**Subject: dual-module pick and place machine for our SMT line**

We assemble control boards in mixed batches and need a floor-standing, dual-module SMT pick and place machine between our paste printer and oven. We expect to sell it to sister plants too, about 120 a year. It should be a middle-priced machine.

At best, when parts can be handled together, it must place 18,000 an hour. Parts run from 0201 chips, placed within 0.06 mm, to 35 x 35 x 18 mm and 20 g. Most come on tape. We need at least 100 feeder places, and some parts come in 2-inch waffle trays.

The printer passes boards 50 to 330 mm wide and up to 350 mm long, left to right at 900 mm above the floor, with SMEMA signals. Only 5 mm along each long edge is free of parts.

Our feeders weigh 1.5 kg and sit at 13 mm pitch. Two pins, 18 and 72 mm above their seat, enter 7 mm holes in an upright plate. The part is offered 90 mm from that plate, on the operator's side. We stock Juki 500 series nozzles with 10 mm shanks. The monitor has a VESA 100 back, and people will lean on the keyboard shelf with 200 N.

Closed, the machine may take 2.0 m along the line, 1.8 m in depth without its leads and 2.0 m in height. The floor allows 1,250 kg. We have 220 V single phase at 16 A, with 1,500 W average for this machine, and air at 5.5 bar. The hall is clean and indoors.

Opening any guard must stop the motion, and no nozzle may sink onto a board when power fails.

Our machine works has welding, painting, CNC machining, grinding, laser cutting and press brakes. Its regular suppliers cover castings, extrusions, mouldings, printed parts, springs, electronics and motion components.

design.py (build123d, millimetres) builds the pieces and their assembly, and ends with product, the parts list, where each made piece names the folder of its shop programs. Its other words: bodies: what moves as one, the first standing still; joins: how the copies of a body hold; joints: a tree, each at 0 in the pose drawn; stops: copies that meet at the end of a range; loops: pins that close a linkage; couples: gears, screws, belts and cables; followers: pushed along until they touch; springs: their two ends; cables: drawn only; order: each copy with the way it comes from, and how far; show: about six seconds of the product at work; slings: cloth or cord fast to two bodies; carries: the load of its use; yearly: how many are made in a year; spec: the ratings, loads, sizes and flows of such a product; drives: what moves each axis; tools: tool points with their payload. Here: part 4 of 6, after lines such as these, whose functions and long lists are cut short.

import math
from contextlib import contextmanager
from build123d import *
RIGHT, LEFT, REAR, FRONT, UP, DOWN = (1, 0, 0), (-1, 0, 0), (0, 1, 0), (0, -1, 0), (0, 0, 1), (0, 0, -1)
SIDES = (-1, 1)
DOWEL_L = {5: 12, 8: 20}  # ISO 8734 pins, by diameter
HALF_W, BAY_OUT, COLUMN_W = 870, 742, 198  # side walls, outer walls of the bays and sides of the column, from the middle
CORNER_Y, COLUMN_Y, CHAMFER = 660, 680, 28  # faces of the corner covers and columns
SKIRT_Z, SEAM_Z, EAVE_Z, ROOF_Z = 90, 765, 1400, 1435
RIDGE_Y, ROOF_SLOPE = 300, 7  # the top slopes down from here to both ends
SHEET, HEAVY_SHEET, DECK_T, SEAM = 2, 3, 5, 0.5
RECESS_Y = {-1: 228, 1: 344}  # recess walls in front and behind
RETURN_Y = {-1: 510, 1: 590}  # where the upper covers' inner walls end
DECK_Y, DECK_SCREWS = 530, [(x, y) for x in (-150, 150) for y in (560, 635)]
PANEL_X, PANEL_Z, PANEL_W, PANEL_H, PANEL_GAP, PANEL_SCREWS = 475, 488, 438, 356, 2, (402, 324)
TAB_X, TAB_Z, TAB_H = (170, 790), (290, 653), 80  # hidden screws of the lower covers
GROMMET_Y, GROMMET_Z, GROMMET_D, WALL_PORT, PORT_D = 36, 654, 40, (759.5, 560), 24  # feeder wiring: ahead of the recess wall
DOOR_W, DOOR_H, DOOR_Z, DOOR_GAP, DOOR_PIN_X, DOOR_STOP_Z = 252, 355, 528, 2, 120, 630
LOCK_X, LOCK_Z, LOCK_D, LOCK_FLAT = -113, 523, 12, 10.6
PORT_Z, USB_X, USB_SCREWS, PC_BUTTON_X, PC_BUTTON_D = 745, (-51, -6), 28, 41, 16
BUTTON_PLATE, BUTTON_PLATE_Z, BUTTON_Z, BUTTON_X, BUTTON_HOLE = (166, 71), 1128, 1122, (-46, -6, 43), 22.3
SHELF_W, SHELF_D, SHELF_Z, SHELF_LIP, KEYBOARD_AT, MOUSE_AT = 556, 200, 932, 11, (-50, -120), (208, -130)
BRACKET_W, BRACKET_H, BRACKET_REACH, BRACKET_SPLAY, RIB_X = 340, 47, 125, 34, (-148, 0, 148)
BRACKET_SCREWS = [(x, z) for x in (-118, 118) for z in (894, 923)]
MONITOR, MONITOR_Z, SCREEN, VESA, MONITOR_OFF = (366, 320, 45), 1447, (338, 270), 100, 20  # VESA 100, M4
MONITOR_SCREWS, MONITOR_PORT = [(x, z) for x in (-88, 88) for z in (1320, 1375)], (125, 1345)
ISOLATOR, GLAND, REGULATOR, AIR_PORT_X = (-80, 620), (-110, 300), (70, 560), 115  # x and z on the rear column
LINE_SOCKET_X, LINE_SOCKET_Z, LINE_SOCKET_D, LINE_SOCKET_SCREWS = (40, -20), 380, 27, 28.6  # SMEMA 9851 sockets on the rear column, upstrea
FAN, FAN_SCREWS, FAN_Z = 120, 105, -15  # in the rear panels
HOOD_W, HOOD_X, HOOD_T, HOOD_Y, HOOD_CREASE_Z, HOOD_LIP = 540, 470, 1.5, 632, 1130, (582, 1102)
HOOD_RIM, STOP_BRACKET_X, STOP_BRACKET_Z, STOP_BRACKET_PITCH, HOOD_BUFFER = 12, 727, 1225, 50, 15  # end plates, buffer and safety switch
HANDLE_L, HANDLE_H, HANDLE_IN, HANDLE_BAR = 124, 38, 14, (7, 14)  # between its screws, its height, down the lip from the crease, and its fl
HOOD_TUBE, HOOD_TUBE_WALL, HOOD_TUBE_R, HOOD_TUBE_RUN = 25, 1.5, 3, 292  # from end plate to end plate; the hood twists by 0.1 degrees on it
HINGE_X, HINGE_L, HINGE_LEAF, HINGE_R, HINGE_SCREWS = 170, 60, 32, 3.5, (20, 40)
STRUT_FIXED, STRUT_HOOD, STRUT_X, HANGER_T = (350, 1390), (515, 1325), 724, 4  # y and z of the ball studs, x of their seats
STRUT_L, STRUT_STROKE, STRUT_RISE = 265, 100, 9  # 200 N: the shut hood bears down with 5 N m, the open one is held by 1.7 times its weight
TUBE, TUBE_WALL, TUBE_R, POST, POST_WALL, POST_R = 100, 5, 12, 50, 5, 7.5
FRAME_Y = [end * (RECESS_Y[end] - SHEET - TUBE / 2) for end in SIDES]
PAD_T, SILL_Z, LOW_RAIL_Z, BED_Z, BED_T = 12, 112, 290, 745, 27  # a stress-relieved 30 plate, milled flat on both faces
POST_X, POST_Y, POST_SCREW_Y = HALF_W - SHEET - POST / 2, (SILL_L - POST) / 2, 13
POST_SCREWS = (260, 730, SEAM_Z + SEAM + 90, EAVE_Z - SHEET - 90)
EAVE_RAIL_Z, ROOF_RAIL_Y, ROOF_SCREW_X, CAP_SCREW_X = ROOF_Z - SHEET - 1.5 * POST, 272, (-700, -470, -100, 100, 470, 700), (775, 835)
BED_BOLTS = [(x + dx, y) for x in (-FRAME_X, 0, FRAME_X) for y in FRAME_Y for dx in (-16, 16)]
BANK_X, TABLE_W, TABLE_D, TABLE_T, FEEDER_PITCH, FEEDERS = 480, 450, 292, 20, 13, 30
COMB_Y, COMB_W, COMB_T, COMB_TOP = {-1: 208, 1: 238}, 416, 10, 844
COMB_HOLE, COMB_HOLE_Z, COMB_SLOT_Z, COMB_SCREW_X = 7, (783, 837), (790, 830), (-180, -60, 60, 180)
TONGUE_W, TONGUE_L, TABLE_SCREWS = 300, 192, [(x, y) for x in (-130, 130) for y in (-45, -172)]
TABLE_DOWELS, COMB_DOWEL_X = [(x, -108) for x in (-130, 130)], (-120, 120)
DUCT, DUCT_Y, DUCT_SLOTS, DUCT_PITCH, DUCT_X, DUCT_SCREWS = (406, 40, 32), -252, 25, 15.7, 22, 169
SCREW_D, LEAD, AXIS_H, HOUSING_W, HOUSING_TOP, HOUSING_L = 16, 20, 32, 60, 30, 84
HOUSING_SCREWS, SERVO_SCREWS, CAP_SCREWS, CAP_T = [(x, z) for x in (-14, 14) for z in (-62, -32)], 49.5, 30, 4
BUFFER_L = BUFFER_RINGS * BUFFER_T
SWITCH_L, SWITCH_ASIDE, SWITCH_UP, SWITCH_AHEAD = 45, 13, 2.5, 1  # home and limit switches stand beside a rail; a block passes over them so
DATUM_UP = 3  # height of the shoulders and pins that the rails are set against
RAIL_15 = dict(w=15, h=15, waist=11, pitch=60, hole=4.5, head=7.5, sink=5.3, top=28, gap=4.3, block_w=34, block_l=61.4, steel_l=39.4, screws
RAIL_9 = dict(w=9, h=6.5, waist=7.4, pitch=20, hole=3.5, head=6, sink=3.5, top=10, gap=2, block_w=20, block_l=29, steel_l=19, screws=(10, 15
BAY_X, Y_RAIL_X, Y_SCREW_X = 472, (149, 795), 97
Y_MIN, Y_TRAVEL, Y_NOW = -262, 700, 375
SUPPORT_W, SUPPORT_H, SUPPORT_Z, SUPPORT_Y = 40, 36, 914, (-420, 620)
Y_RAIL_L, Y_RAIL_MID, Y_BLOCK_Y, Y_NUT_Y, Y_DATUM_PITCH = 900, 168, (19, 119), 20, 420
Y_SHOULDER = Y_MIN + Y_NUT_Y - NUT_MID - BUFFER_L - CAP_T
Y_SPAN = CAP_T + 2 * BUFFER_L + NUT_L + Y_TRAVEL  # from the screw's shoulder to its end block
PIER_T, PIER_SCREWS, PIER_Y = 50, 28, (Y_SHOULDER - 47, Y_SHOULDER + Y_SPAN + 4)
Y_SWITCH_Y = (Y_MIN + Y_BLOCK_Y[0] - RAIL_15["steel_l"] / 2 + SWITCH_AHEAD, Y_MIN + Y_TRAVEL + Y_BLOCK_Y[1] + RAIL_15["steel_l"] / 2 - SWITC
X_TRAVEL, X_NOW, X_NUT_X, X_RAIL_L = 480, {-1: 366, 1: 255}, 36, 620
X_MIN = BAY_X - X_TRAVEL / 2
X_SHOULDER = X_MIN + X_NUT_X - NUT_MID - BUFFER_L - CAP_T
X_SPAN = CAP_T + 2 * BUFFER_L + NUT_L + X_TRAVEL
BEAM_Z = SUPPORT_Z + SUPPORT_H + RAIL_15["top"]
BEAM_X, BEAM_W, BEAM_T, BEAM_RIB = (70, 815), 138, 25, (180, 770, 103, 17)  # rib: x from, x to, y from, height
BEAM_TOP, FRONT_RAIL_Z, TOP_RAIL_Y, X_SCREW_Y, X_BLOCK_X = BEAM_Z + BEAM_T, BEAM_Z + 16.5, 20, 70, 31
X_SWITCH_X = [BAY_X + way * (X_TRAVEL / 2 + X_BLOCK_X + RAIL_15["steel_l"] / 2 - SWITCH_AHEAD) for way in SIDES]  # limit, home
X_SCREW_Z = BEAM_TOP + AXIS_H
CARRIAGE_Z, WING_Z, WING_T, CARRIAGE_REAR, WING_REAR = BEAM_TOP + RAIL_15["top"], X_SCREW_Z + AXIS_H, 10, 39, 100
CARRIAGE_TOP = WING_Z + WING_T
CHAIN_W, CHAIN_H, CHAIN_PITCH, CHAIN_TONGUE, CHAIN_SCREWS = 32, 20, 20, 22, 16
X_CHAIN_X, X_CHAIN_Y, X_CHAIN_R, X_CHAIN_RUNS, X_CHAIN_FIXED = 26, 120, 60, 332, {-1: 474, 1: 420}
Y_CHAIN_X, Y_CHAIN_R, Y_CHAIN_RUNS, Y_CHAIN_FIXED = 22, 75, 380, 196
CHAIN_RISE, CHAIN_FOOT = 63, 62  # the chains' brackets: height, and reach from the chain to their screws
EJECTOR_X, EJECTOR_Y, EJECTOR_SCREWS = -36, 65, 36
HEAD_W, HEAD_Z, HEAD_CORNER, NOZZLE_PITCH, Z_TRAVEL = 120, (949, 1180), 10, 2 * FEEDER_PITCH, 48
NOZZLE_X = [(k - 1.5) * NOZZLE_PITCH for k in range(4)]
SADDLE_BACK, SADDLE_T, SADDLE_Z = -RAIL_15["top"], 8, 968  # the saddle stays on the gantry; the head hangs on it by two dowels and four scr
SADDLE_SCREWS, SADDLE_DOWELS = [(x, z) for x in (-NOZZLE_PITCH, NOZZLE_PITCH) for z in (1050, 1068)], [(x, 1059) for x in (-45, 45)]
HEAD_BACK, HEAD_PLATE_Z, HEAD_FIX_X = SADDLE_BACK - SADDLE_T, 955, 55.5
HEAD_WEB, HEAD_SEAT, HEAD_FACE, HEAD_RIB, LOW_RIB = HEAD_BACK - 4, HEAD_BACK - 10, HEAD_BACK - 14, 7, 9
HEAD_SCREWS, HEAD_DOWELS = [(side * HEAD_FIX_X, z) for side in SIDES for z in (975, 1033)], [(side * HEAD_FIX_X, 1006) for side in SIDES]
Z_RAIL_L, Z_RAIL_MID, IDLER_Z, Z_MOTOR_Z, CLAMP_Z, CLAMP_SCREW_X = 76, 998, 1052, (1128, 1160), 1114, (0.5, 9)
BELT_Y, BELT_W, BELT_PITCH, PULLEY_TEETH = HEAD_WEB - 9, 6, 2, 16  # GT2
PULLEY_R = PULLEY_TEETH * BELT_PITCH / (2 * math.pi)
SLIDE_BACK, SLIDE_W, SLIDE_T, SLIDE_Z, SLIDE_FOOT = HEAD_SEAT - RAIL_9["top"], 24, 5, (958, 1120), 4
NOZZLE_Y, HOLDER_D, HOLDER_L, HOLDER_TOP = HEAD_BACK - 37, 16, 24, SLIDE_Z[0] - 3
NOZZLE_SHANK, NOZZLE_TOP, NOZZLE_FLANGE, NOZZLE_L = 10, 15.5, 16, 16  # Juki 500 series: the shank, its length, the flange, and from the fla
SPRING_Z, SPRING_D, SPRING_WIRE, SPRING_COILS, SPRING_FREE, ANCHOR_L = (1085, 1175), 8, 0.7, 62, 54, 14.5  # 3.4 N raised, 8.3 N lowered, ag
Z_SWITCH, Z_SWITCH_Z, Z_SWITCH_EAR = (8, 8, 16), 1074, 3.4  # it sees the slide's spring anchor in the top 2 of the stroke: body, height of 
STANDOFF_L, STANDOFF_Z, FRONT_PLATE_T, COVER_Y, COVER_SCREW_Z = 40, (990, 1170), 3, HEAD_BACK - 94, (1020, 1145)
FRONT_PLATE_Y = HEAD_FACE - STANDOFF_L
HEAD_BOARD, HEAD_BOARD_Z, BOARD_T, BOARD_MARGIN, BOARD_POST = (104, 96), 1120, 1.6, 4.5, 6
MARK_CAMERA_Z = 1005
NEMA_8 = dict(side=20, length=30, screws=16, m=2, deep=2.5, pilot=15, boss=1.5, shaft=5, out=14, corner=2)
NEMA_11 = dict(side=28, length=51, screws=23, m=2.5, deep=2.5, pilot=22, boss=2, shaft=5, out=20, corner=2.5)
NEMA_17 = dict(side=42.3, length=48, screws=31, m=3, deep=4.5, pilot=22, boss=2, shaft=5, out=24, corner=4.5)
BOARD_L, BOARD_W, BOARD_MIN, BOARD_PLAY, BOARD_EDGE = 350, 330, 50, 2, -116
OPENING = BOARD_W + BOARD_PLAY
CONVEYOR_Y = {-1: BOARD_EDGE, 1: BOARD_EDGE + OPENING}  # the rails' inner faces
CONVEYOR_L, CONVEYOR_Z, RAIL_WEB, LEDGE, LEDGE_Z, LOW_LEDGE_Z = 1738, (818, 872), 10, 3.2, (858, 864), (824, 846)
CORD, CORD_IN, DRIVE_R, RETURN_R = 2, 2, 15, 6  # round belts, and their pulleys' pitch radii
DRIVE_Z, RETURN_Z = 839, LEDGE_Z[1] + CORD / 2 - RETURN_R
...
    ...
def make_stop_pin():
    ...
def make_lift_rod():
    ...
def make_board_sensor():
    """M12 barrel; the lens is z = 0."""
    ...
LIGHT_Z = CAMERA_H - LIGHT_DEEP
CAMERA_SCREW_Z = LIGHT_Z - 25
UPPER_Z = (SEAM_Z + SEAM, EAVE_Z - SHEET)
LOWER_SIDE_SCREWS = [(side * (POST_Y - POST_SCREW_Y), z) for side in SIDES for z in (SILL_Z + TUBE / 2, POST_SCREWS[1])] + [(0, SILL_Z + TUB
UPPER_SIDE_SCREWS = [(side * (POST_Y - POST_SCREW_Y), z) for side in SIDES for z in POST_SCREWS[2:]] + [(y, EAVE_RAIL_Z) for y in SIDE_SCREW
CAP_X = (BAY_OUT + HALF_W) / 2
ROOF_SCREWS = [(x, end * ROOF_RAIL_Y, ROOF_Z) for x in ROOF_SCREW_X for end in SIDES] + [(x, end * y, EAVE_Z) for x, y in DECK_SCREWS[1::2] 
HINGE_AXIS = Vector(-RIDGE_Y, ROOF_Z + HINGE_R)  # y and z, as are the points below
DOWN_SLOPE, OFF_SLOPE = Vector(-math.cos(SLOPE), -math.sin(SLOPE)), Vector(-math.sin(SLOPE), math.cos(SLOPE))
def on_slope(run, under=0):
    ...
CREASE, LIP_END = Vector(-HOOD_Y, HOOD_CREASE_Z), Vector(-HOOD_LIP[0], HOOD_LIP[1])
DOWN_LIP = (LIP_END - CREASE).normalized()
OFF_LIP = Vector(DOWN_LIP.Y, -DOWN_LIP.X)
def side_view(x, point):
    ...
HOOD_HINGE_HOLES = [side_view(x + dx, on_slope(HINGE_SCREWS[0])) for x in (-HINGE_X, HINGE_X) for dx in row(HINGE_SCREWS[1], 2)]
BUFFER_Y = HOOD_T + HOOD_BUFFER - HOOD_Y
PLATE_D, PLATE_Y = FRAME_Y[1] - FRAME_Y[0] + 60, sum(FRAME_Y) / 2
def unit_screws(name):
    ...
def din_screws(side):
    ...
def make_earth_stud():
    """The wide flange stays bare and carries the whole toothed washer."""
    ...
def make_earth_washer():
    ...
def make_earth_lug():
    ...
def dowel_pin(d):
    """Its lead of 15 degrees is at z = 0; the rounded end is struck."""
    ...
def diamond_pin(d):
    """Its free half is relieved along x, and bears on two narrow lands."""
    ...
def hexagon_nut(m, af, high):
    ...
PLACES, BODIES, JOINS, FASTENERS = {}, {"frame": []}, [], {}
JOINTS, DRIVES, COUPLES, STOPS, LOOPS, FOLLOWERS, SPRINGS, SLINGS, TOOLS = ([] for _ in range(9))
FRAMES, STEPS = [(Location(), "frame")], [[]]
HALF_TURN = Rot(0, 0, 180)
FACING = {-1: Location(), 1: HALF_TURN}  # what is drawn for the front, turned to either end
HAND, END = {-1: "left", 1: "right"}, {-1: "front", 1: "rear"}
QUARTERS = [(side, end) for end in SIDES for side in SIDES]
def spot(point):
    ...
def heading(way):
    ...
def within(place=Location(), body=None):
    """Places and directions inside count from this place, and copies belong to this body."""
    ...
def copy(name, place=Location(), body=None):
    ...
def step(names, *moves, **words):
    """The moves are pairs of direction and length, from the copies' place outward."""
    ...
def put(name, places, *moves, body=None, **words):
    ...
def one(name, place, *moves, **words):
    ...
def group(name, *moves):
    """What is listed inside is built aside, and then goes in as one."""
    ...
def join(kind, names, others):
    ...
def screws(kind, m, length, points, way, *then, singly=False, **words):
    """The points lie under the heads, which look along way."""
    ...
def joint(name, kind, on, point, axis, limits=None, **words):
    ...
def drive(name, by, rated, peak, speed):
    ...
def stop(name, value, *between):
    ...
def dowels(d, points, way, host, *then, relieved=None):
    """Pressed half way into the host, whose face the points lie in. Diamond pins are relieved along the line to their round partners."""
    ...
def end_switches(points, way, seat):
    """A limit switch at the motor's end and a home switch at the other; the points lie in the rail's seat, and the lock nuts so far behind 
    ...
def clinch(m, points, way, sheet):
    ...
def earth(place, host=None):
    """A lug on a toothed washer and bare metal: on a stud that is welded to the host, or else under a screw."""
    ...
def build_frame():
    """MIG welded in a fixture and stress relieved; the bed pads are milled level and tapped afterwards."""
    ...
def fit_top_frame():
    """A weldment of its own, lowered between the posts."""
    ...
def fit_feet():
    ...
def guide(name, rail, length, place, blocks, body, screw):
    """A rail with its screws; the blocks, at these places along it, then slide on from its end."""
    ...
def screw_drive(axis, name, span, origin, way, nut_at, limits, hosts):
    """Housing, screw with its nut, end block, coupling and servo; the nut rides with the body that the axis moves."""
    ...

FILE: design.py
def build_conveyor():
    """Built on a bench; the rear rail rides on four shafts."""
    width = "width"
    one("Front conveyor rail", Pos(0, CONVEYOR_Y[-1], 0))
    put("Front stand", [Pos(x, STAND_Y[-1], BED_Z) for x in GUIDE_X], FRONT, 30)
    screws("Cap", 5, 20, [(x, STAND_Y[-1] - STAND_T, z) for x in GUIDE_X for z in STAND_RAIL_Z], FRONT)
    shafts = put("Guide shaft", [at((x, STAND_Y[-1] - GUIDE_IN, GUIDE_Z), REAR) for x in GUIDE_X], REAR, 30)
    narrow = BOARD_EDGE + BOARD_MIN + RAIL_WEB
    collars = put("Stop collar", [at((x, narrow, GUIDE_Z), FRONT) for x in GUIDE_X[::3]], REAR, BOARD_W + 30)
    screws("Cap", 3, 10, [(x + COLLAR_SCREW_X, narrow - 5, GUIDE_Z + 3) for x in GUIDE_X[::3]], UP)
    JOINS.extend([collar, shaft, "clamp"] for collar, shaft in zip(collars, shafts[::3]))
    motors = []
    for k, (x, way) in enumerate(SECTIONS, 1):
        with within(at((x, CONVEYOR_Y[-1], DRIVE_Z), REAR)):
            motor = step([copy("Belt motor", Pos(0, 0, -RAIL_WEB)), copy("Belt motor shaft", Pos(0, 0, -RAIL_WEB), f"belt {k}")], DOWN, 40)
            screws("Cap", 3, 10, [(dx, dy, 6.2 - RAIL_WEB) for dx, dy in corners(NEMA_17["screws"])], UP)
            with within(body=f"belt {k}"):
                pulley = one("Drive pulley", Location(), UP, 30)
                shaft = one("Hexagon shaft", Pos(0, 0, HUB_STEP), UP, 30)
                screws("Set", 3, 5, [(0, 5 + r, z) for r, z in zip((2, HEX_AF / 2), HUB_SCREWS)], REAR)
            joint(f"belt {k}", "hinge", "frame", (0, 0, 0), UP)
            drive(f"belt {k}", motor, 0.35, 0.55, 1500)
            motors.append((pulley, shaft))
    screw_units = []
    for side in SIDES:
        with within(at((side * WIDTH_X, STAND_Y[-1], WIDTH_Z), REAR)):
            screw_units.append(step([copy("Width motor"), copy("Width screw", body=f"{HAND[side]} width screw")], DOWN, WIDTH_SCREW_L + 10))
            screws("Cap", 3, 10, [(dx, dy, 6.2) for dx, dy in corners(NEMA_17["screws"])], UP)
            joint(f"{HAND[side]} width screw", "hinge", "frame", (0, 0, 0), UP)
    sliders = []
    with within(body=width), group("rear rail", REAR, 100):
        rail = one("Rear conveyor rail", Pos(0, CONVEYOR_Y[1], 0))
        with within(Pos(0, CONVEYOR_Y[1] + RAIL_WEB, 0)):
            carriers = put("Rail carrier", [Pos(x, 0, GUIDE_Z) for x in GUIDE_X], REAR, 30)
            screws("Cap", 5, 20, [(x, STAND_T, z) for x in GUIDE_X for z in STAND_RAIL_Z], REAR)
            JOINS.extend([bush, carrier, "glue"] for bush, carrier in zip(put("Ball bush", [at((x, 0, GUIDE_Z), REAR) for x in GUIDE_X], REAR, 40), carriers))
            nuts = put("Width nut", [at((side * WIDTH_X, 0, WIDTH_Z), REAR) for side in SIDES], REAR, 30)
            screws("Cap", 3, 12, [(side * WIDTH_X + x, 3.5, WIDTH_Z + z) for side in SIDES for x, z in NUT_HOLES], REAR)
        for k, (x, way) in enumerate(SECTIONS, 1):
            with within(at((x, CONVEYOR_Y[1], DRIVE_Z), FRONT), f"rear pulley {k}"):
                with group(f"sliding pulley {k}", UP, 20):
                    sliders.append(one("Sliding pulley", Location()))
                    outer, _ = step([copy("Pulley bearing outer ring", Pos(0, 0, -5), width), copy("Pulley bearing inner ring", Pos(0, 0, -5))], DOWN, 20)
                    join("snap", [one("Circlip 12", Pos(0, 0, -6), DOWN, 20)], sliders[-1:])
                join("glue", [outer], [rail])
                joint(f"rear pulley {k}", "slide", f"belt {k}", (0, 0, 0), DOWN, [BOARD_MIN - OPENING, 0])  # it slides on the hexagon and turns with it
                LOOPS.append({"between": [f"rear pulley {k}", width], "at": spot((0, 0, 0)), "axis": heading(DOWN)})
    stands = put("Rear stand", [Pos(x, STAND_Y[1], BED_Z) * HALF_TURN for x in GUIDE_X], REAR, 30)
    put("Home switch", [at((x, STAND_Y[1] + 0.5, WIDTH_SWITCH_Z), REAR) for x in GUIDE_X[::3]], REAR, 20)
    put("Nut M8x1", [at((x, STAND_Y[1] + STAND_T, WIDTH_SWITCH_Z), REAR) for x in GUIDE_X[::3]], REAR, SWITCH_L)
    joint(width, "slide", "frame", (0, CONVEYOR_Y[1], GUIDE_Z), REAR, [BOARD_MIN - OPENING, 0])
    drive(width, screw_units[0], 2 * 80, 2 * 120, 40)
    stop(width, 0, carriers[0], stands[0])
    stop(width, BOARD_MIN - OPENING, carriers[0], collars[0])
    for side, (_, screw), nut in zip(SIDES, screw_units, nuts):
        COUPLES.append({"follows": f"{HAND[side]} width screw", "drive": width, "ratio": -360 / WIDTH_LEAD, "between": [screw, nut], "unit": True})
    for end, body in ((-1, "frame"), (1, width)):
        inward = (0, -end, 0)
        with within(Pos(0, CONVEYOR_Y[end], 0), body):
            for k, (x, way) in enumerate(SECTIONS, 1):
                idlers = {}
                for kind, (dx, dz) in RETURN_PULLEYS.items():
                    name, middle = f"{END[end]} {kind} pulley {k}", (x + way * dx, 0, DRIVE_Z + dz)
                    idlers[name] = one("Return pulley", at(middle, inward), inward, 20, body=name)
                    one("Pulley stud", at(middle, inward), inward, 20)
                    joint(name, "hinge", body, middle, REAR)
                belt = one("Conveyor belt", at((x, -end * CORD_IN, DRIVE_Z), (0, -way, 0), (way, 0, 0)), in_place="wound")  # laid round the pulleys and butt-welded, 5% short of its way of 1196 over all four
                for name, idler in idlers.items():
                    COUPLES.append({"follows": name, "drive": f"belt {k}", "between": [idler, motors[k - 1][0] if end < 0 else sliders[k - 1]], "belt": belt} | ({"crossed": True} if "snub" in name else {}))
            for side in SIDES:
                name = f"{HAND[side]} {END[end]} blade"
                with within(Pos(side * BAY_X, 0, 0) * FACING[end]):
                    with within(body=name), group(name, REAR, 20):
                        blade = put("Clamp blade", [Pos(0, LEDGE, BLADE_SCREW_Z)])
                        feet = put("Blade foot", [Pos(x, LEDGE, BLADE_Z[0]) for x in (-BLADE_FOOT_X, BLADE_FOOT_X)], DOWN, 10)
                        join("glue", feet, blade)
                    put("Blade screw", [at((x, LEDGE, BLADE_SCREW_Z), REAR) for x in (-BLADE_SCREW_X, BLADE_SCREW_X)], REAR, 20)
                    one("Clamp lip", Pos(0, -RAIL_WEB / 2, CONVEYOR_Z[1]), UP, 10)
                    put("Lip strap", [Pos(x, -RAIL_WEB / 2, CONVEYOR_Z[1] + LIP_T) for x in LIP_SCREWS], UP, 10)
                    screws("Button", 3, 8, [(x, -RAIL_WEB / 2, CONVEYOR_Z[1] + LIP_T + STRAP[2]) for x in LIP_SCREWS], UP)
                    joint(name, "slide", body, (0, LEDGE, BLADE_SCREW_Z), UP, [0, BLADE_LIFT])
                    FOLLOWERS.append({"joint": name, "between": [feet[0], f"Lift table-{1 + (side > 0)}"], "toward": -1})


def air_cylinder(name, size=CYLINDER_25, newtons=270):
    """Its force is that at 5.5 bar."""
    body, rod = step([copy("Lift cylinder"), copy("Lift cylinder rod", body=name)], DOWN, 30)
    screws("Cap", 4, 70, [(x, y, 0) for x, y in corners(size["screws"])], DOWN)
    joint(name, "slide", "frame", (0, 0, size["length"]), UP, [0, STROKE])
    drive(name, (body, rod), 0.7 * newtons, newtons, 80)
    stop(name, 0, rod, body)
    stop(name, STROKE, rod, body)


def build_bed():
    """What is screwed from below goes on before the bed is lowered on the frame."""
    under = BED_Z - BED_T
    bed = one("Bed", Pos(0, 0, BED_Z))
    for table_pin, relieved in zip(TABLE_DOWELS, (None, RIGHT)):
        post_pins = [(x, y, BED_Z) for x, y in POST_DOWELS if (x == Y_RAIL_X[0]) == bool(relieved)]  # each pier's right pin is its diamond pin
        dowels(8, post_pins + [point + (0, 0, BED_Z) for point in on_banks([table_pin])], UP, bed, relieved=relieved)
    for side in SIDES:
        for y, relieved in zip(PIER_Y, (None, REAR)):
            dowels(8, [(side * Y_RAIL_X[1], y, SUPPORT_Z)], UP, one("Support post", Pos(side * Y_RAIL_X[1], y, BED_Z), UP, 30), relieved=relieved)
    for end, y, relieved in zip(SIDES, PIER_Y, (None, REAR)):
        dowels(8, [(side * Y_RAIL_X[0], y, SUPPORT_Z) for side in SIDES], UP, one(f"{END[end].title()} pier", Pos(0, y, BED_Z), UP, 30), relieved=relieved)
    screws("Cap", 8, 40, [(x, y, under) for x, y in POST_BOLTS], DOWN)
    for (kind, side), (x, y) in CYLINDERS.items():
        with within(Pos(x, y, under - CYLINDER_25["length"])):
            air_cylinder(f"{HAND[side]} {kind}")
    earth(at((*BED_EARTH, under), DOWN))
    put("Lift bush", [Pos(x, y, BED_Z) for x, y in LIFT_POSTS], UP, 60)
    screws("Cap", 4, 12, [(x, y, BED_Z + LIFT_BUSH_FLANGE) for x, y in LIFT_BUSH_BOLTS], UP)
    put("Board sensor", [Pos(x, STOP_Y, BED_Z + 40) for x in SENSOR_X], UP, 90)
    put("Nut M12x1", [Pos(x, STOP_Y, BED_Z) for x in SENSOR_X], UP, 50)
    for name, (x, y) in (("Cable entry", CAMERA_PORT), ("Corner cable entry", CORNER_PORT)):
        join("press", put(name, [Pos(side * x, y, BED_Z) for side in SIDES], UP, 20), [bed])


def fit_stations():
    """Lift tables, stops, conveyor and cameras, all screwed down from above."""
    for side, x in zip(SIDES, STOP_X):
        one("Stop pin", Pos(x, STOP_Y, ROD_END_Z), UP, 50, body=f"{HAND[side]} stop")
        with within(Pos(side * BAY_X, LIFT_Y, LIFT_Z), f"{HAND[side]} clamp"):
            *posts, rod = LIFT_SCREWS
            one("Lift rod", Pos(*rod, ROD_END_Z - LIFT_Z), UP, 50)
            with group(f"{HAND[side]} lift table", UP, LIFT_POST_L + 20):
                table = put("Lift table", [Location()])
                put("Lift post", [Pos(*post, 0) for post in posts], DOWN, 20)
                screws("Countersunk", 6, 16, [(*post, LIFT_T) for post in posts], UP)
            screws("Countersunk", 6, 16, [(*rod, LIFT_T)], UP)
            for pin in BACKUP_PINS:
                prop, magnet = step([copy(name, Pos(*pin, LIFT_T)) for name in ("Back-up pin", "Pin magnet")], UP, 20)
                join("glue", [magnet], [prop])
                join("magnet", [magnet], table)
    with group("conveyor", UP, 150):
        build_conveyor()
    screws("Cap", 6, 20, [(x, y, BED_Z + STAND_FOOT[1]) for x, y in STAND_BOLTS], UP)
    for side in SIDES:
        with within(Pos(side * BAY_X, CAMERA_Y, BED_Z) * FACING[-side]), group(f"{HAND[side]} cameras", UP, 120):
            one("Camera housing", Location())
            put("Part camera", [Pos(x, 0, LIGHT_Z - 1) for x in NOZZLE_X], UP, 70)
            screws("Set", 4, 10, [(x, -CAMERA_D / 2 + 0.02 - 10, CAMERA_SCREW_Z) for x in NOZZLE_X], FRONT)
            one("Light board", Pos(0, 0, LIGHT_Z), UP, 20)
            screws("Button", 3, 6, [(x, 0, LIGHT_Z + BOARD_T) for x in row(LIGHT_SCREWS, 2)], UP)
            one("Camera glass", Pos(0, 0, CAMERA_H), UP, 20)
            screws("Button", 3, 6, [(x, y, CAMERA_H + GLASS[2]) for x, y in corners(*GLASS_SCREWS)], UP)
    screws("Cap", 6, 20, [(x, y, BED_Z + CAMERA_EAR[1]) for x, y in CAMERA_BOLTS], UP)
    one("Precision camera", Pos(FINE_X, CAMERA_Y, BED_Z), UP, 120)
    screws("Cap", 5, 16, [(FINE_X + x, CAMERA_Y, BED_Z + 6) for x in row(FINE_SCREWS, 2)], UP)
    with within(Pos(TRAY_X, CAMERA_Y, BED_Z)):
        with group("tray holder", UP, 140):
            one("Tray holder", Location())
            one("Tray nest", Pos(0, NEST_Y, NEST_H), UP, 20)
            screws("Button", 4, 8, [(x, NEST_Y, NEST_H - HEAVY_SHEET) for x in row(NEST_SCREWS, 2)], DOWN)
        screws("Cap", 5, 12, [(x, 0, HEAVY_SHEET) for x in row(TRAY_SCREWS, 2)], UP)


def build_sprung_nozzle(name, k):
    """Nozzles pull out by hand and suit any holder; the seal and the plunger's ball keep them from turning."""
    turn = FRAMES[-1][1]
    one("Nozzle seal", Pos(0, 0, SEAL_Z), DOWN, 20)
    nozzle, tip, spring = step([copy("Nozzle"), copy(list(TIPS)[k - 1], body=name), copy("Tip spring", Pos(0, 0, TIP_TOP))], DOWN, 20)
    joint(name, "slide", turn, (0, 0, TIP_TOP), UP, [0, TIP_STROKE])
    stop(name, 0, tip, nozzle)
    stop(name, TIP_STROKE, tip, nozzle)
    SPRINGS.append({"copy": spring, "from": [name, spot((0, 0, TIP_TOP))], "to": [turn, spot((0, 0, TIP_SPRING_TOP))]})
    TOOLS.append({"on": tip, "at": spot((0, 0, -NOZZLE_L)), "payload_kg": 0.02})  # each spindle's rating, with the large tip's nozzle in it


def build_nozzle(head, k, x, plate):
    """One Z and rotation unit. Z homes on its switch; rotation needs no home, since the nozzle is round and the cameras measure the part's angle."""
    lift, turn, wheel, idle = f"{head} z {k}", f"{head} r {k}", f"nozzle lift motor pulley {head} {k}", f"nozzle lift idler {head} {k}"
    motor_z = Z_MOTORS[k - 1][1]
    with within(at((x, HEAD_BACK, motor_z), FRONT, UP)):
        motor = step([copy("Z motor"), copy("Z motor shaft", body=wheel)], DOWN, 30)
        screws("Cap", 2.5, 6, [(dx, dy, HEAD_BACK - HEAD_WEB) for dx, dy in corners(NEMA_11["screws"])], UP)
        with within(Pos(0, 0, HEAD_BACK - BELT_Y - 10.5), wheel):
            with group(f"{wheel} with screw", UP, 20):
                pulley = one("Z pulley", Location())
                screws("Set", 3, 4, [(0, 6, 3)], REAR)
        joint(wheel, "hinge", head + " x", (0, 0, 0), UP)
    with within(at((x, HEAD_WEB, IDLER_Z), FRONT)):
        stud = put("Z idler stud", [Location()], UP, 25)
        idler = one("Z idler", Location(), UP, 20, body=idle)
        join("snap", put("Idler clip", [Pos(0, 0, IDLER_SEAT + 9.1)], UP, 5), stud)
        joint(idle, "hinge", head + " x", (0, 0, 0), UP)
    clamp = one("Belt clamp", Pos(x, 0, CLAMP_Z), FRONT, 30, body=lift)
    belt = one("Short Z belt" if motor_z == Z_MOTOR_Z[0] else "Long Z belt", at((x, BELT_Y, IDLER_Z), FRONT, UP), in_place="wound")  # a closed belt, slipped over the flanges with the motor slack
    with within(at((x, HEAD_SEAT, Z_RAIL_MID), FRONT, UP)):
        _, carriage = step([copy("Z rail"), copy("Z rail block", Pos(Z_TRAVEL / 2, 0, 0), lift)], UP, 20)
        points = [(along, 0, RAIL_9["h"] - RAIL_9["sink"]) for along in rail_holes(RAIL_9, Z_RAIL_L)]
        screws("Cap", 3, 8, points[:2], UP)
        screws("Cap", 3, 8, points[2:], UP, aside={carriage: [0, 0, -Z_TRAVEL]})
    with within(Pos(x, 0, 0), lift):
        face, motor_z = SLIDE_BACK - SLIDE_T, SLIDE_Z[0] + SLIDE_FOOT
        with group(f"{lift} slide", FRONT, 20):
            one("Z slide", Location())
            with within(at((0, NOZZLE_Y, motor_z), DOWN)):
                rotor = step([copy("Rotation motor", HALF_TURN), copy("Rotation shaft", body=turn), copy("Rotary joint", at((0, 0, -NEMA_8["length"]), DOWN))], DOWN, 20)
                screws("Cap", 2, 6, [(dx, dy, SLIDE_FOOT) for dx, dy in corners(NEMA_8["screws"])], UP)
            with within(Pos(0, NOZZLE_Y, HOLDER_TOP), turn):
                one("Nozzle holder", Location(), DOWN, 20)
                screws("Set", 3, 5, [(0, -5 - NEMA_8["shaft"] / 2, HOLDER_SCREW_Z[0])], FRONT)
                joint(turn, "hinge", lift, (0, 0, 0), UP, [-180, 180])
                with within(Pos(0, 0, -HOLDER_L)):
                    build_sprung_nozzle(f"{head} tip {k}", k)
                one("Ball plunger", at((0, DETENT_DEEP - 6 - NOZZLE_SHANK / 2, HOLDER_SCREW_Z[1]), FRONT), FRONT, 10)
            one("Spring anchor", at((0, face, SPRING_Z[0]), FRONT), FRONT, 10)
        screws("Cap", 3, 8, [(dx, face, Z_BLOCK_UP + dz) for dz, dx in corners(*RAIL_9["screws"])], FRONT)
        put("Clamp screw", [at((dx, face, CLAMP_Z), FRONT) for dx in CLAMP_SCREW_X], FRONT, 12)
        joint(lift, "slide", head + " x", (0, HEAD_SEAT, Z_BLOCK_UP), DOWN, [0, Z_TRAVEL])
    COUPLES.append({"follows": wheel, "drive": lift, "ratio": -180 / (math.pi * PULLEY_R), "between": [pulley, clamp], "belt": belt})
    COUPLES.append({"follows": idle, "drive": wheel, "between": [idler, pulley], "belt": belt})
    drive(lift, motor, 80 / PULLEY_R, 120 / PULLEY_R, 400)
    drive(turn, rotor[:2], 0.014, 0.02, 1800)
    stop(lift, 0, carriage, plate)
    stop(lift, Z_TRAVEL, carriage, plate)


def build_head(side):
    """Built, aligned and leak-tested on a bench."""
    head = HAND[side]
    plate = one("Head plate", Location())
    for k, x in enumerate(NOZZLE_X, 1):
        build_nozzle(head, k, x, plate)
    put("Long standoff", [at((x, HEAD_FACE, z), FRONT) for x, z in STANDOFFS], FRONT, 20)
    face, posts = FRONT_PLATE_Y - FRONT_PLATE_T, [(x, HEAD_BOARD_Z + z) for x, z in board_holes(HEAD_BOARD)]
    with group(f"{head} front plate", FRONT, 40):
        one("Head front plate", Location())
        put("Spring anchor", [at((x, FRONT_PLATE_Y, SPRING_Z[1]), REAR) for x in NOZZLE_X], REAR, 10)
        put("Z home switch", [Pos(x, FRONT_PLATE_Y, Z_SWITCH_Z) for x in NOZZLE_X], REAR, 10)
        screws("Button", 3, 6, [(x, FRONT_PLATE_Y + Z_SWITCH_EAR, Z_SWITCH_Z) for x in NOZZLE_X], REAR)
        one("Fiducial camera", Pos(0, face, MARK_CAMERA_Z), FRONT, 10)
        screws("Cap", 3, 8, [(x, FRONT_PLATE_Y, z) for x, z in MARK_CAMERA_SCREWS], REAR)
        put("Board standoff", [at((x, face, z), FRONT) for x, z in posts], FRONT, 10)
        one("Head board", at((0, face - BOARD_POST, HEAD_BOARD_Z), FRONT), FRONT, 10)
        screws("Button", 3, 6, [(x, face - BOARD_POST - BOARD_T, z) for x, z in posts], FRONT)
    screws("Cap", 3, 8, [(x, face, z) for x, z in STANDOFFS], FRONT)
    for k, x in enumerate(NOZZLE_X, 1):
        ends = [(x, SLIDE_BACK - SLIDE_T - ANCHOR_L, z + way * ANCHOR_NECK) for z, way in zip(SPRING_Z, (1, -1))]
        SPRINGS.append({"copy": one("Z spring", Pos(ends[0]), RIGHT, SPRING_D, UP, SPRING_L + 10), "from": [f"{head} z {k}", spot(ends[0])], "to": [f"{head} x", spot(ends[1])]})


def hang_head(side, carriage):
    """With its cover off, the head comes off as one by four screws."""
    dowels(5, [(x, SADDLE_BACK, z) for x, z in SADDLE_DOWELS], FRONT, carriage)
    saddle = one("Head saddle", Location(), FRONT, 30)
    screws("Cap", 4, 8, [(x, SADDLE_BACK - SADDLE_UNDER[4], FRONT_RAIL_Z + z) for x, z in X_BLOCK_SCREWS], FRONT)
    screws("Cap", 5, 12, [(x, SADDLE_BACK - SADDLE_UNDER[5], z) for x, z in SADDLE_SCREWS], FRONT)
    dowels(5, [(x, HEAD_BACK, z) for x, z in HEAD_DOWELS], FRONT, saddle)
    with group(f"{HAND[side]} head", FRONT, 60):
        build_head(side)
    screws("Cap", 4, 20, [(x, HEAD_FACE, z) for x, z in HEAD_SCREWS], FRONT)
    one("Head cover", Location(), FRONT, 100)
    for way in SIDES:
        screws("Button", 3, 8, [(way * (HEAD_W / 2 + SHEET), COVER_SCREW_Y, z) for z in COVER_SCREW_Z], (way, 0, 0))


def build_gantry(side):
    hand, out = HAND[side], (side, 0, 0)
    y_axis, x_axis, deck = f"{hand} y", f"{hand} x", SUPPORT_Z + SUPPORT_H
    for x in Y_RAIL_X:
        with within(Pos(side * x, 0, deck)):
            with group(f"{hand} support at {x}", UP, 60):
                dowels(5, [(dx, y, DATUM_UP - DOWEL_L[5] / 2) for dx, y in Y_DATUM_PINS], UP, one("Y support", Pos(0, 0, -SUPPORT_H)))
                if x == Y_RAIL_X[0]:
                    end_switches([(-SWITCH_ASIDE, y, 0) for y in Y_SWITCH_Y], UP, SUPPORT_H)
            screws("Cap", 8, 40, [(0, y + dy, 26 - SUPPORT_H) for y in PIER_Y for dy in row(PIER_SCREWS, 2)], UP)
            guide("Y rail", RAIL_15, Y_RAIL_L, at((0, Y_RAIL_MID, 0), UP, REAR), [Y_NOW + y - Y_RAIL_MID for y in Y_BLOCK_Y], y_axis, (4, 16))
    first = CAP_T + BUFFER_L
    screw_drive(y_axis, "Y", Y_SPAN, (side * Y_SCREW_X, Y_SHOULDER, SUPPORT_Z + AXIS_H), REAR, first + Y_NOW - Y_MIN, [Y_MIN - Y_NOW, Y_MIN + Y_TRAVEL - Y_NOW], ("Front pier-1", "Rear pier-1"))
    with within(Pos(0, Y_NOW, 0), y_axis):
        with group(f"{hand} beam", UP, 50):
            beam = one(f"{hand.title()} X beam", Pos(0, 0, BEAM_Z))
            dowels(5, [(side * x, y, BEAM_Z) for x, y in Y_BLOCK_PINS], DOWN, beam)
            end_switches([(side * x, TOP_RAIL_Y + SWITCH_ASIDE, BEAM_TOP) for x in X_SWITCH_X], UP, BEAM_T)
            blocks = [X_NOW[side] - BAY_X + x for x in (-X_BLOCK_X, X_BLOCK_X)]
            guide("X rail", RAIL_15, X_RAIL_L, at((side * BAY_X, TOP_RAIL_Y, BEAM_TOP), UP, out), blocks, x_axis, (4, 16))
            guide("X rail", RAIL_15, X_RAIL_L, at((side * BAY_X, 0, FRONT_RAIL_Z), FRONT, out), blocks, x_axis, (4, 16))
        screws("Cap", 4, 20, [(side * x, y, BEAM_Z + 16) for x, y in Y_BLOCK_SCREWS], UP)
        screws("Cap", 5, 20, [(side * x, y, BEAM_Z + 12) for x, y in Y_NUT_SCREWS], UP)
        screw_drive(x_axis, "X", X_SPAN, (side * X_SHOULDER, X_SCREW_Y, X_SCREW_Z), out, first + X_NOW[side] - X_MIN, [X_MIN - X_NOW[side], X_MIN + X_TRAVEL - X_NOW[side]], (beam, beam))
        earth(Pos(side * BEAM_EARTH[0], BEAM_EARTH[1], BEAM_TOP) * HALF_TURN)
        with within(Pos(side * X_NOW[side], 0, 0), x_axis):
            carriage = one(f"{hand.title()} X carriage", Pos(0, 0, CARRIAGE_Z), UP, 30)
            screws("Cap", 4, 12, [(x, TOP_RAIL_Y + y, CARRIAGE_Z + CARRIAGE_FLOOR) for x, y in X_BLOCK_SCREWS], UP)
            screws("Cap", 5, 12, [(side * x, y, WING_Z + 4.5) for x, y in X_NUT_SCREWS], UP)
            hang_head(side, carriage)
            one("Ejector block", Pos(side * EJECTOR_X, EJECTOR_Y, CARRIAGE_TOP), UP, 30)
            screws("Cap", 4, 20, [(side * EJECTOR_X + x, EJECTOR_Y, CARRIAGE_TOP + 14) for x in row(EJECTOR_SCREWS, 2)], UP)
            chain_bracket(at((side * X_CHAIN_X, X_CHAIN_Y, CARRIAGE_TOP), UP, FRONT))
        chain_bracket(at((side * Y_CHAIN_X, X_CHAIN_Y, BEAM_TOP), UP, out))
        chain(f"{hand.title()} X chain", at((side * X_CHAIN_FIXED[side], X_CHAIN_Y, BEAM_TOP + BEAM_RIB[3]), UP, out), X_CHAIN_R, X_CHAIN_END[side], x_axis)
    chain("Y chain", at((side * Y_CHAIN_X, Y_CHAIN_FIXED, SUPPORT_Z + SHEET), UP, FRONT), Y_CHAIN_R, Y_CHAIN_END, y_axis)


def chain_bracket(place):
    with within(place):
        with group(f"{FRAMES[-1][1]} chain bracket", UP, 30):
            clinch(4, [(x, 0, CHAIN_RISE - SHEET) for x in CHAIN_ROW], DOWN, one("Chain bracket", Location()))
        screws("Cap", 4, 8, [(CHAIN_FOOT, y, SHEET) for y in CHAIN_ROW], UP)


def chain(name, place, radius, moving, body):
    with within(place):
        SLINGS.append([one(name, Location(), UP, 200), FRAMES[-1][1], body])
        for x, z, carrier in ((0, 0, None), (moving, 2 * radius, body)):
            screws("Button", 4, 6, [(x - CHAIN_TONGUE / 2, y, z + 2) for y in CHAIN_ROW], UP, body=carrier)


def build_gantries():
    with group("chain tray", UP, 30):
        tray = one("Chain tray", Pos(0, 0, SUPPORT_Z))
        clinch(4, [(side * Y_CHAIN_X + x, Y_CHAIN_FIXED + CHAIN_TONGUE / 2, SUPPORT_Z) for side in SIDES for x in CHAIN_ROW], DOWN, tray)
        earth(at((0, TRAY_EARTH_Y, SUPPORT_Z), DOWN, LEFT), tray)
    screws("Cap", 5, 12, [(side * Y_CHAIN_X, y, SUPPORT_Z + SHEET) for side in SIDES for y in PIER_Y], UP)
    for side in SIDES:
        build_gantry(side)

def build_cabinet():
    for side in SIDES:
        with within(Pos(side * PLATE_X, PLATE_Y, PLATE_Z)):
            with group(f"{HAND[side]} electrics", UP, 10, FRONT, 700):
                one(f"{HAND[side].title()} electrical plate", Location())
                layout = LAYOUT + LAYOUT_OWN[side]
                for name in UNITS:
                    if places := [Pos(side * x, y, PLATE_T) for unit, x, y in layout if unit == name]:
                        put(name, places, UP, 20)
                screws("Button", 4, 6, [(side * x, y + dy, PLATE_T + 2) for name, x, y in layout for dy in unit_screws(name)], UP)
                with within(Pos(side * IO_AT[0], IO_AT[1], PLATE_T)):
                    put("Board standoff", [Pos(x, y, 0) for x, y in board_holes(IO_BOARD)], UP, 10)
                    one("IO board", Pos(0, 0, BOARD_POST), UP, 10)
                    screws("Button", 3, 6, [(x, y, BOARD_POST + BOARD_T) for x, y in board_holes(IO_BOARD)], UP)
                earth(Pos(side * EARTH_AT[0], EARTH_AT[1], PLATE_T))
                with within(Pos(side * DIN_AT[0], DIN_AT[1], PLATE_T)):
                    rail = put("DIN rail" if side < 0 else "Short DIN rail", [Location()], UP, 10)
                    screws("Button", 4, 6, [(x, 0, 1) for x in din_screws(side)], UP)
                    join("snap", [one(name, Pos(x, 0, 0), UP, 20) for name, x in DIN_LAYOUT[side]], rail)
            screws("Button", 5, 12, [(x, y - PLATE_Y, PLATE_T) for x in PLATE_SCREW_X for y in FRAME_Y], UP, singly=True)
    with within(Pos(0, PC_Y, SILL_Z + TUBE)):
        one("Computer shelf", Location(), UP, 20)
        screws("Button", 5, 12, [(x, y, PLATE_T) for x, y in corners(*PC_SHELF_SCREWS)], UP)
        one("Computer", Pos(0, 0, PLATE_T), UP, 20)
        screws("Button", 5, 8, [(x, y, PLATE_T + 2) for x, y in corners(*PC_SCREWS)], UP)


def fit_feeder_banks():
    for end in SIDES:
        with within(FACING[end] * Pos(0, -RECESS_Y[end], 0)):
            put("Recess wall", [Pos(0, SHEET, 0) * HALF_TURN, Location()], FRONT, 500)
            put("Small grommet", [at((way * WALL_PORT[0], 0, WALL_PORT[1]), REAR) for way in SIDES], FRONT, 500)
    for side, end in QUARTERS:
        with within(bank_place(side, end)):
            with group(f"{END[end]} {HAND[side]} bank", UP, DOWEL_L[8] / 2 + 2, FRONT, 500):
                table = one("Feeder table", Location())
                for x, relieved in zip(COMB_DOWEL_X, (None, RIGHT)):
                    dowels(5, [(x, 0, TABLE_T / 2)], REAR, table, relieved=relieved)
                one("Feeder comb", Location(), REAR, 20)
                screws("Cap", 6, 20, [(x, COMB_T, TABLE_T / 2) for x in COMB_SCREW_X], REAR)
                with within(Pos(side * end * DUCT_X, DUCT_Y, 0)):
                    join("glue", put("Wiring duct", [Location()], DOWN, 20), put("Feeder terminal block", [Pos(0, 0, -1.5)], RIGHT, DUCT[0]))
                screws("Button", 4, 8, [(x, y, -1.5) for x, y in DUCT_HOLES], DOWN)
            screws("Cap", 8, 25, [(x, y, 11) for x, y in TABLE_SCREWS], UP, UP, 10, FRONT, 500)


def panel_button(name, cap, place, wall):
    with within(place):
        step([copy(name), copy(cap)], UP, 50)
        one(name + " nut", at((0, 0, -wall), DOWN), DOWN, 50)


def build_lower_column(end):
    column = one(f"{END[end].title()} lower column", Location())
    join("weld", put("Deck", [Pos(0, 0, SEAM_Z - DECK_T)], UP, 20), [column])
    inside = SHEET - COLUMN_Y
    if end > 0:
        with within(at((ISOLATOR[0], -COLUMN_Y, ISOLATOR[1]), FRONT)):
            one("Isolator body", Location(), DOWN, 20)
            one("Isolator front", Location(), UP, 20)
            screws("Button", 4, 16, [(x, y, 5) for x, y in corners(36)], UP)
        with within(at((GLAND[0], -COLUMN_Y, GLAND[1]), FRONT)):
            one("Cable gland", Location(), UP, 20)
            one("Cable gland nut", at((0, 0, -SHEET), DOWN), DOWN, 20)
        one("Small grommet", at((AIR_PORT_X, -COLUMN_Y, REGULATOR[1]), REAR), FRONT, 20)
        clinch(4, [(REGULATOR[0] + x, inside, REGULATOR[1] + 62) for x in row(28, 2)], REAR, column)
        earth(at((0, inside, EARTH_Z), REAR) * HALF_TURN, column)
        put("Line socket", [at((x, inside, LINE_SOCKET_Z), FRONT) for x in LINE_SOCKET_X], REAR, 20)
        screws("Panel", 3, 6, [(x + dx, -COLUMN_Y, LINE_SOCKET_Z + dz) for x in LINE_SOCKET_X for dx, dz in corners(LINE_SOCKET_SCREWS)], FRONT)
        one("Filter regulator", Pos(REGULATOR[0], -COLUMN_Y, REGULATOR[1]), FRONT, 20)
        screws("Button", 4, 6, [(REGULATOR[0] + x, -COLUMN_Y - 2, REGULATOR[1] + 62) for x in row(28, 2)], FRONT)
        return
    stopper = one("Door stop", Pos(-DOOR_W / 2 - 8, inside, DOOR_STOP_Z), REAR, 20)
    door = one("Door", Pos(0, -COLUMN_Y, DOOR_Z), FRONT, 20, body="door")
    join("weld", [stopper], [column])
    for way in SIDES:
        place = Pos(DOOR_PIN_X, inside + 5, DOOR_Z + way * (DOOR_H + DOOR_GAP) / 2)
        pin, socket = step([copy("Door hinge pin", place, "door" if way > 0 else None), copy("Door hinge socket", place, "door" if way < 0 else None)], REAR, 20)
        JOINS.extend([[pin, door if way > 0 else column, "weld"], [socket, door if way < 0 else column, "weld"]])
    joint("door", "hinge", "frame", (DOOR_PIN_X, inside + 5, DOOR_Z), UP, [0, 90], after={"lock": 90})
    stop("door", 0, door, stopper)
    for (x, z), host, body in [(point, column, "frame") for point in COLUMN_EARTH] + [(DOOR_EARTH, door, "door")]:
        with within(body=body):
            earth(at((x, inside, z), REAR) * HALF_TURN, host)
    with within(at((LOCK_X, -COLUMN_Y, LOCK_Z), FRONT), "door"):
        step([copy("Lock body"), copy("Lock plug", body="lock")], UP, 20)
        one("Lock nut", at((0, 0, -SHEET), DOWN), DOWN, 20)
        one("Lock cam", Location(), DOWN, 20, body="lock")
        joint("lock", "hinge", "door", (0, 0, 0), UP)
    put("USB socket", [at((x, inside, PORT_Z), FRONT) for x in USB_X], REAR, 20)
    screws("Panel", 3, 8, [(x + dx, -COLUMN_Y, PORT_Z) for x in USB_X for dx in row(USB_SCREWS, 2)], FRONT)
    panel_button("Computer button", "Computer button cap", at((PC_BUTTON_X, -COLUMN_Y, PORT_Z), FRONT), SHEET)


def build_upper_column(end):
    column = one(f"{END[end].title()} upper column", Location())
    join("weld", [one("Column floor", Pos(0, 0, SEAM_Z), DOWN, 20), one("Deck", Pos(0, 0, UPPER_Z[1] - DECK_T), UP, 20)], [column])
    earth(at((UPPER_EARTH[0], SHEET - COLUMN_Y, UPPER_EARTH[1]), REAR) * HALF_TURN, column)
    one("Button plate", Pos(0, -COLUMN_Y, 0), FRONT, 20)
    for x, name, cap in zip(BUTTON_X, ("Start button", "Reset button", "Stop button"), ("Start button cap", "Reset button cap", "Stop mushroom")):
        panel_button(name, cap, at((x, -COLUMN_Y - 1, BUTTON_Z), FRONT), SHEET + 1)
    if end > 0:
        return
    with within(Pos(0, -COLUMN_Y, 0)):
        join("weld", put("Shelf doubler", [Pos(0, SHEET, 0)], REAR, 20), [column])
        with group("shelf", FRONT, 50):
            bracket = put("Shelf bracket", [Location()])
            splay = math.degrees(math.atan2(BRACKET_SPLAY, BRACKET_REACH))
            ribs = [Pos(x, 0, 0) for x in RIB_X] + [Pos(side * (BRACKET_W / 2 - 5), -0.3, 0) * Rot(0, 0, side * splay) for side in SIDES]
            join("weld", put("Shelf rib", [Pos(0, -SHEET, SHELF_Z - SHEET) * rib for rib in ribs], FRONT, 150) + put("Shelf", [Location()], UP, 20), bracket)
        screws("Button", 5, 10, [(x, -SHEET, z) for x, z in BRACKET_SCREWS], FRONT)
        one("Small grommet", at((MONITOR_PORT[0], 0, MONITOR_PORT[1]), REAR), FRONT, 20)
        with group("monitor", FRONT, 50):
            place = at((0, -MONITOR_OFF, MONITOR_Z), FRONT)
            clinch(5, [(x, -HEAVY_SHEET, z) for x, z in MONITOR_SCREWS], FRONT, one("Monitor bracket", Location()))
            step([copy("Monitor case", place), copy("Monitor screen", place)], FRONT, 20)
            screws("Button", 4, 10, [(x, HEAVY_SHEET - MONITOR_OFF, MONITOR_Z + z) for x, z in corners(VESA)], REAR)
        screws("Button", 5, 8, [(x, SHEET, z) for x, z in MONITOR_SCREWS], REAR)


def fit_covers():
    for end in SIDES:
        wall = -RECESS_Y[end]
        with within(FACING[end]):
            with group(f"{END[end]} lower column", FRONT, 500):
                build_lower_column(end)
            for way in SIDES:
                one(f"{END[end].title()} {HAND[-way * end]} lower corner", Location(), FRONT, 500)
                screws("Button", 5, 12, [(way * x, wall - SHEET, z) for x in TAB_X for z in TAB_Z[::-1]], FRONT, singly=True)
                one("Grommet", at((way * BAY_OUT, wall - GROMMET_Y, GROMMET_Z), (way, 0, 0)), (-way, 0, 0), 20)
                with within(Pos(way * PANEL_X, wall, PANEL_Z)):
                    with group(f"{END[end]} panel {way}", FRONT, 100):
                        earth(at((way * PANEL_EARTH[0], SHEET, PANEL_EARTH[1]), REAR) * HALF_TURN, one("Access panel" if end < 0 else "Fan panel", Location()))
                        if end > 0:
                            step([copy(name, at((0, SHEET, FAN_Z), REAR)) for name in ("Fan frame", "Fan rotor")], REAR, 20)
                            screws("Button", 4, 10, [(x, 0, FAN_Z + z) for x, z in corners(FAN_SCREWS)], FRONT)
                    screws("Panel", 5, 10, [(x, 0, z) for x, z in corners(*PANEL_SCREWS)], FRONT)
                with group(f"{END[end]} upper corner {way}", FRONT, 200):
                    cover = put(f"{END[end].title()} upper corner", [Pos(0, 0, sum(UPPER_Z) / 2) * Rot(0, 90 - 90 * way, 0)])
                    with within(Pos(way * BAY_OUT, BUFFER_Y, STOP_BRACKET_Z) * Rot(0, 90 - 90 * way, 0)):
                        join("weld", put("Hood stop bracket", [Location()], LEFT, 20), cover)
                        one("Hood buffer", at((STOP_BRACKET_X - BAY_OUT, 0, -STOP_BRACKET_PITCH / 2), FRONT), FRONT, 20)
                        one("Hood switch", at((STOP_BRACKET_X - BAY_OUT, 1 - HOOD_BUFFER, STOP_BRACKET_PITCH / 2), REAR), REAR, 50)
                        for nut, z in zip(("Nut M4", "Nut M8x1"), row(STOP_BRACKET_PITCH, 2)):
                            one(nut, at((STOP_BRACKET_X - BAY_OUT, HEAVY_SHEET, z), REAR, UP), REAR, 30)
                screws("Button", 5, 10, [(way * HALF_W, -POST_Y - POST_SCREW_Y, z) for z in POST_SCREWS], (way, 0, 0))
            with group(f"{END[end]} upper column", FRONT, 200):
                build_upper_column(end)
            for x, y in DECK_SCREWS:
                screws("Button", 5, 10, [(x, -y, SEAM_Z + DECK_T)], UP, UP, 30, REAR, y + 35 - RETURN_Y[end], (math.copysign(1, x), 0, 0), 250, FRONT, 300)
    one("Roof", Location(), UP, 300)
    screws("Button", 5, 8, ROOF_SCREWS, UP)
    for side in SIDES:
        out, face = (side, 0, 0), Pos(side * (HALF_W - SHEET / 2) - SHEET / 2, 0, 0)
        one("Side cap", Pos(side * CAP_X, 0, 0) * FACING[-side], UP, 50)
        screws("Panel", 5, 10, [(side * x, end * ROOF_RAIL_Y, ROOF_Z) for x in CAP_SCREW_X for end in SIDES], UP)
        one("Lower side panel", face, out, 50)
        screws("Button", 5, 10, [(side * HALF_W, y, z) for y, z in LOWER_SIDE_SCREWS], out)
        one("Upper side panel", face, out, 50)
        screws("Panel", 5, 10, [(side * HALF_W, y, z) for y, z in UPPER_SIDE_SCREWS], out)
    with within(Pos(0, -COLUMN_Y, SHELF_Z + SHEET)):
        join("rests", [one("Keyboard", Pos(KEYBOARD_AT), UP, 50), one("Mouse", Pos(MOUSE_AT), UP, 50)], ["Shelf-1"])


STRUT_BALLS = [Vector(-y, z) for y, z in (STRUT_FIXED, STRUT_HOOD)]
STRUT_SHUT = (STRUT_BALLS[1] - STRUT_BALLS[0]).length


def strut_angle(length):
    """The angle at the hinge between the two ball studs."""
    a, b = [(ball - HINGE_AXIS).length for ball in STRUT_BALLS]
    return math.degrees(math.acos((a * a + b * b - length * length) / (2 * a * b)))


HOOD_OPEN = round(strut_angle(STRUT_L) - strut_angle(STRUT_SHUT), 1)


def ball_stud(ball, inward):
    one("Ball stud", at(ball, inward), inward, 20)
    one("Nut M6", at(Vector(ball) - Vector(inward) * HANGER_T, back(inward)), back(inward), 7)


def fit_hoods():
    for k, (way, end) in enumerate(QUARTERS, 1):
        name, inward = f"{END[end]} {HAND[-way * end]} hood", (-way, 0, 0)
        with within(FACING[end]):
            ball_stud(side_view(way * STRUT_X, STRUT_BALLS[0]), inward)
            with within(Pos(way * HOOD_X, 0, 0), name):
                with group(name, UP, 20, FRONT, 400):
                    hood = one("Hood", Location())
                    lug = put("Strut lug", [Pos(side_view(way * (STRUT_X + HANGER_T / 2 - HOOD_X), STRUT_BALLS[1]))], DOWN, 50)
                    tube = put("Hood tube", [Pos(side_view(0, on_slope(HOOD_TUBE_RUN, HOOD_T + HOOD_TUBE / 2))) * Rot(ROOF_SLOPE, 0, 0)], side_view(0, -OFF_SLOPE), 30)
                    plates = [one("Hood end plate", Pos(side * (HOOD_W - HOOD_T) / 2, 0, 0), (side, 0, 0), 20) for side in SIDES]
                    join("weld", tube, plates)
                    join("weld", tube + plates + lug, [hood])
                    ball_stud(side_view(way * (STRUT_X - HOOD_X), STRUT_BALLS[1]), inward)
                    join("glue", put("Window", [Pos(0, -HOOD_Y, 0)], FRONT, 20), [hood])  # with an elastic adhesive, which lets the acrylic grow
                    one("Bow handle", at(side_view(0, CREASE + DOWN_LIP * HANDLE_IN), side_view(0, OFF_LIP)), side_view(0, OFF_LIP), 20)
                    with within(at(side_view(0, CREASE + DOWN_LIP * HANDLE_IN - OFF_LIP * HOOD_T), side_view(0, -OFF_LIP))):
                        one("Handle strip", Location(), UP, 10)
                        screws("Button", 4, 12, [(x, 0, HEAVY_SHEET) for x in row(HANDLE_L, 2)], UP)
                    for x in (-HINGE_X, HINGE_X):
                        step([copy("Hinge fixed leaf", Pos(side_view(x, HINGE_AXIS)), "frame"), copy("Hinge moving leaf", Pos(side_view(x, HINGE_AXIS)) * Rot(ROOF_SLOPE, 0, 0))], UP, 20)
                    off = side_view(0, OFF_SLOPE)
                    screws("Button", 5, 10, [Vector(p) + Vector(off) * SHEET for p in HOOD_HINGE_HOLES], off)
                    put("Nut M5", [at(Vector(p) - Vector(off) * HOOD_T, back(off)) for p in HOOD_HINGE_HOLES], back(off), 20)
                screws("Button", 5, 10, [(x + dx, HINGE_SCREWS[0] - RIDGE_Y, ROOF_Z + SHEET) for x in (-HINGE_X, HINGE_X) for dx in row(HINGE_SCREWS[1], 2)], UP, body="frame")
            balls = [side_view(way * (STRUT_X - STRUT_RISE), ball) for ball in STRUT_BALLS]
            along = side_view(0, (STRUT_BALLS[1] - STRUT_BALLS[0]).normalized())
            way_in = (DOWN, 350, FRONT, 450) if end < 0 else (DOWN, 80, REAR, 800, DOWN, 270, REAR, 450)  # all four through the front bays
            tube, rod = step([copy("Strut tube", at(balls[0], inward, along), name + " strut"), copy("Strut rod", at(balls[1], inward, along), name + " rod")], inward, 100, *way_in)
            joint(name, "hinge", "frame", side_view(way * HOOD_X, HINGE_AXIS), LEFT, [0, HOOD_OPEN], holds_by=[tube, rod])
            joint(name + " strut", "hinge", "frame", balls[0], LEFT)
            joint(name + " rod", "slide", name + " strut", balls[1], along, [0, round(STRUT_L - STRUT_SHUT, 1)])
            LOOPS.append({"between": [name + " rod", name], "at": spot(balls[1]), "axis": heading(LEFT)})
            stop(name, 0, hood, f"Hood buffer-{k}")
            stop(name, HOOD_OPEN, rod, tube)


build_frame()
fit_feet()
with group("machine bed", UP, 800):
    build_bed()
screws("Cap", 10, 40, [(x, y, BED_Z) for x, y in BED_BOLTS], UP)
fit_stations()
build_gantries()
fit_top_frame()
build_cabinet()
fit_feeder_banks()
fit_covers()
fit_hoods()


def copies(name, piece):
    return [place * piece for place in PLACES[name]]


if __name__ == "__main__":
    assembly = Compound(children=[
        *copies("Sill", make_sill()),  # Sill
        *copies("Middle sill", make_middle_sill()),  # Middle sill
        *copies("Leg", make_leg()),  # Leg
        *copies("Low rail", make_low_rail()),  # Low rail
        *copies("Top rail", make_top_rail()),  # Top rail
        *copies("Tie", make_tie()),  # Tie
        *copies("Bed pad", make_bed_pad()),  # Bed pad
        *copies("Brace", make_brace()),  # Brace
        *copies("Corner post", make_corner_post()),  # Corner post
        *copies("Corner pad", make_corner_pad()),  # Corner pad
        *copies("Foot boss", make_foot_boss()),  # Foot boss
        *copies("Middle pad", make_middle_pad()),  # Middle pad
        *copies("Eave rail", make_eave_rail()),  # Eave rail
        *copies("Eave lug", make_eave_lug()),  # Eave lug
        *copies("Roof rail", make_roof_rail()),  # Roof rail
        *copies("Strut hanger", make_strut_hanger()),  # Strut hanger
        *copies("Earth stud", make_earth_stud()),  # Earth stud
        *copies("Earth washer", make_earth_washer()),  # Earth washer
        *copies("Earth lug", make_earth_lug()),  # Earth lug
        *copies("Nut M5", hexagon_nut(5, 8, 4.7)),  # Nut M5
        *copies("Castor plate", make_castor_plate()),  # Castor plate
        *copies("Castor fork", make_castor_fork()),  # Castor fork
        *copies("Castor axle", make_castor_axle()),  # Castor axle
        *copies("Castor wheel", make_castor_wheel()),  # Castor wheel
        *copies("Levelling foot", make_levelling_foot()),  # Levelling foot
        *copies("Foot pad", make_foot_pad()),  # Foot pad
        *copies("Nut M20", hexagon_nut(20, 30, 18)),  # Nut M20
        *copies("Bed", make_bed()),  # Bed
        *copies("Dowel pin 8x20", dowel_pin(8)),  # Dowel pin 8x20
        *copies("Dowel pin 5x12", dowel_pin(5)),  # Dowel pin 5x12
        *copies("Diamond pin 8x20", diamond_pin(8)),  # Diamond pin 8x20
        *copies("Diamond pin 5x12", diamond_pin(5)),  # Diamond pin 5x12
        *copies("Cable entry", cable_entry(ENTRY_WAYS[CAMERA_PORT])),  # Cable entry
        *copies("Corner cable entry", cable_entry(ENTRY_WAYS[CORNER_PORT])),  # Corner cable entry
        *copies("Support post", make_support_post()),  # Support post
        *copies("Front pier", make_front_pier()),  # Front pier
        *copies("Rear pier", make_rear_pier()),  # Rear pier
        *copies("Lift bush", make_lift_bush()),  # Lift bush
        *copies("Board sensor", make_board_sensor()),  # Board sensor
        *copies("Nut M12x1", hexagon_nut(12, 18, 6)),  # Nut M12x1
        *copies("Lift cylinder", cylinder_body(CYLINDER_25)),  # Lift cylinder
        *copies("Lift cylinder rod", cylinder_rod(CYLINDER_25)),  # Lift cylinder rod
        *copies("Lift table", make_lift_table()),  # Lift table
        *copies("Lift post", make_lift_post()),  # Lift post
        *copies("Lift rod", make_lift_rod()),  # Lift rod
        *copies("Back-up pin", make_backup_pin()),  # Back-up pin
        *copies("Pin magnet", make_pin_magnet()),  # Pin magnet
        *copies("Stop pin", make_stop_pin()),  # Stop pin
        *copies("Front conveyor rail", make_front_conveyor_rail()),  # Front conveyor rail
        *copies("Front stand", make_front_stand()),  # Front stand
        *copies("Guide shaft", make_guide_shaft()),  # Guide shaft
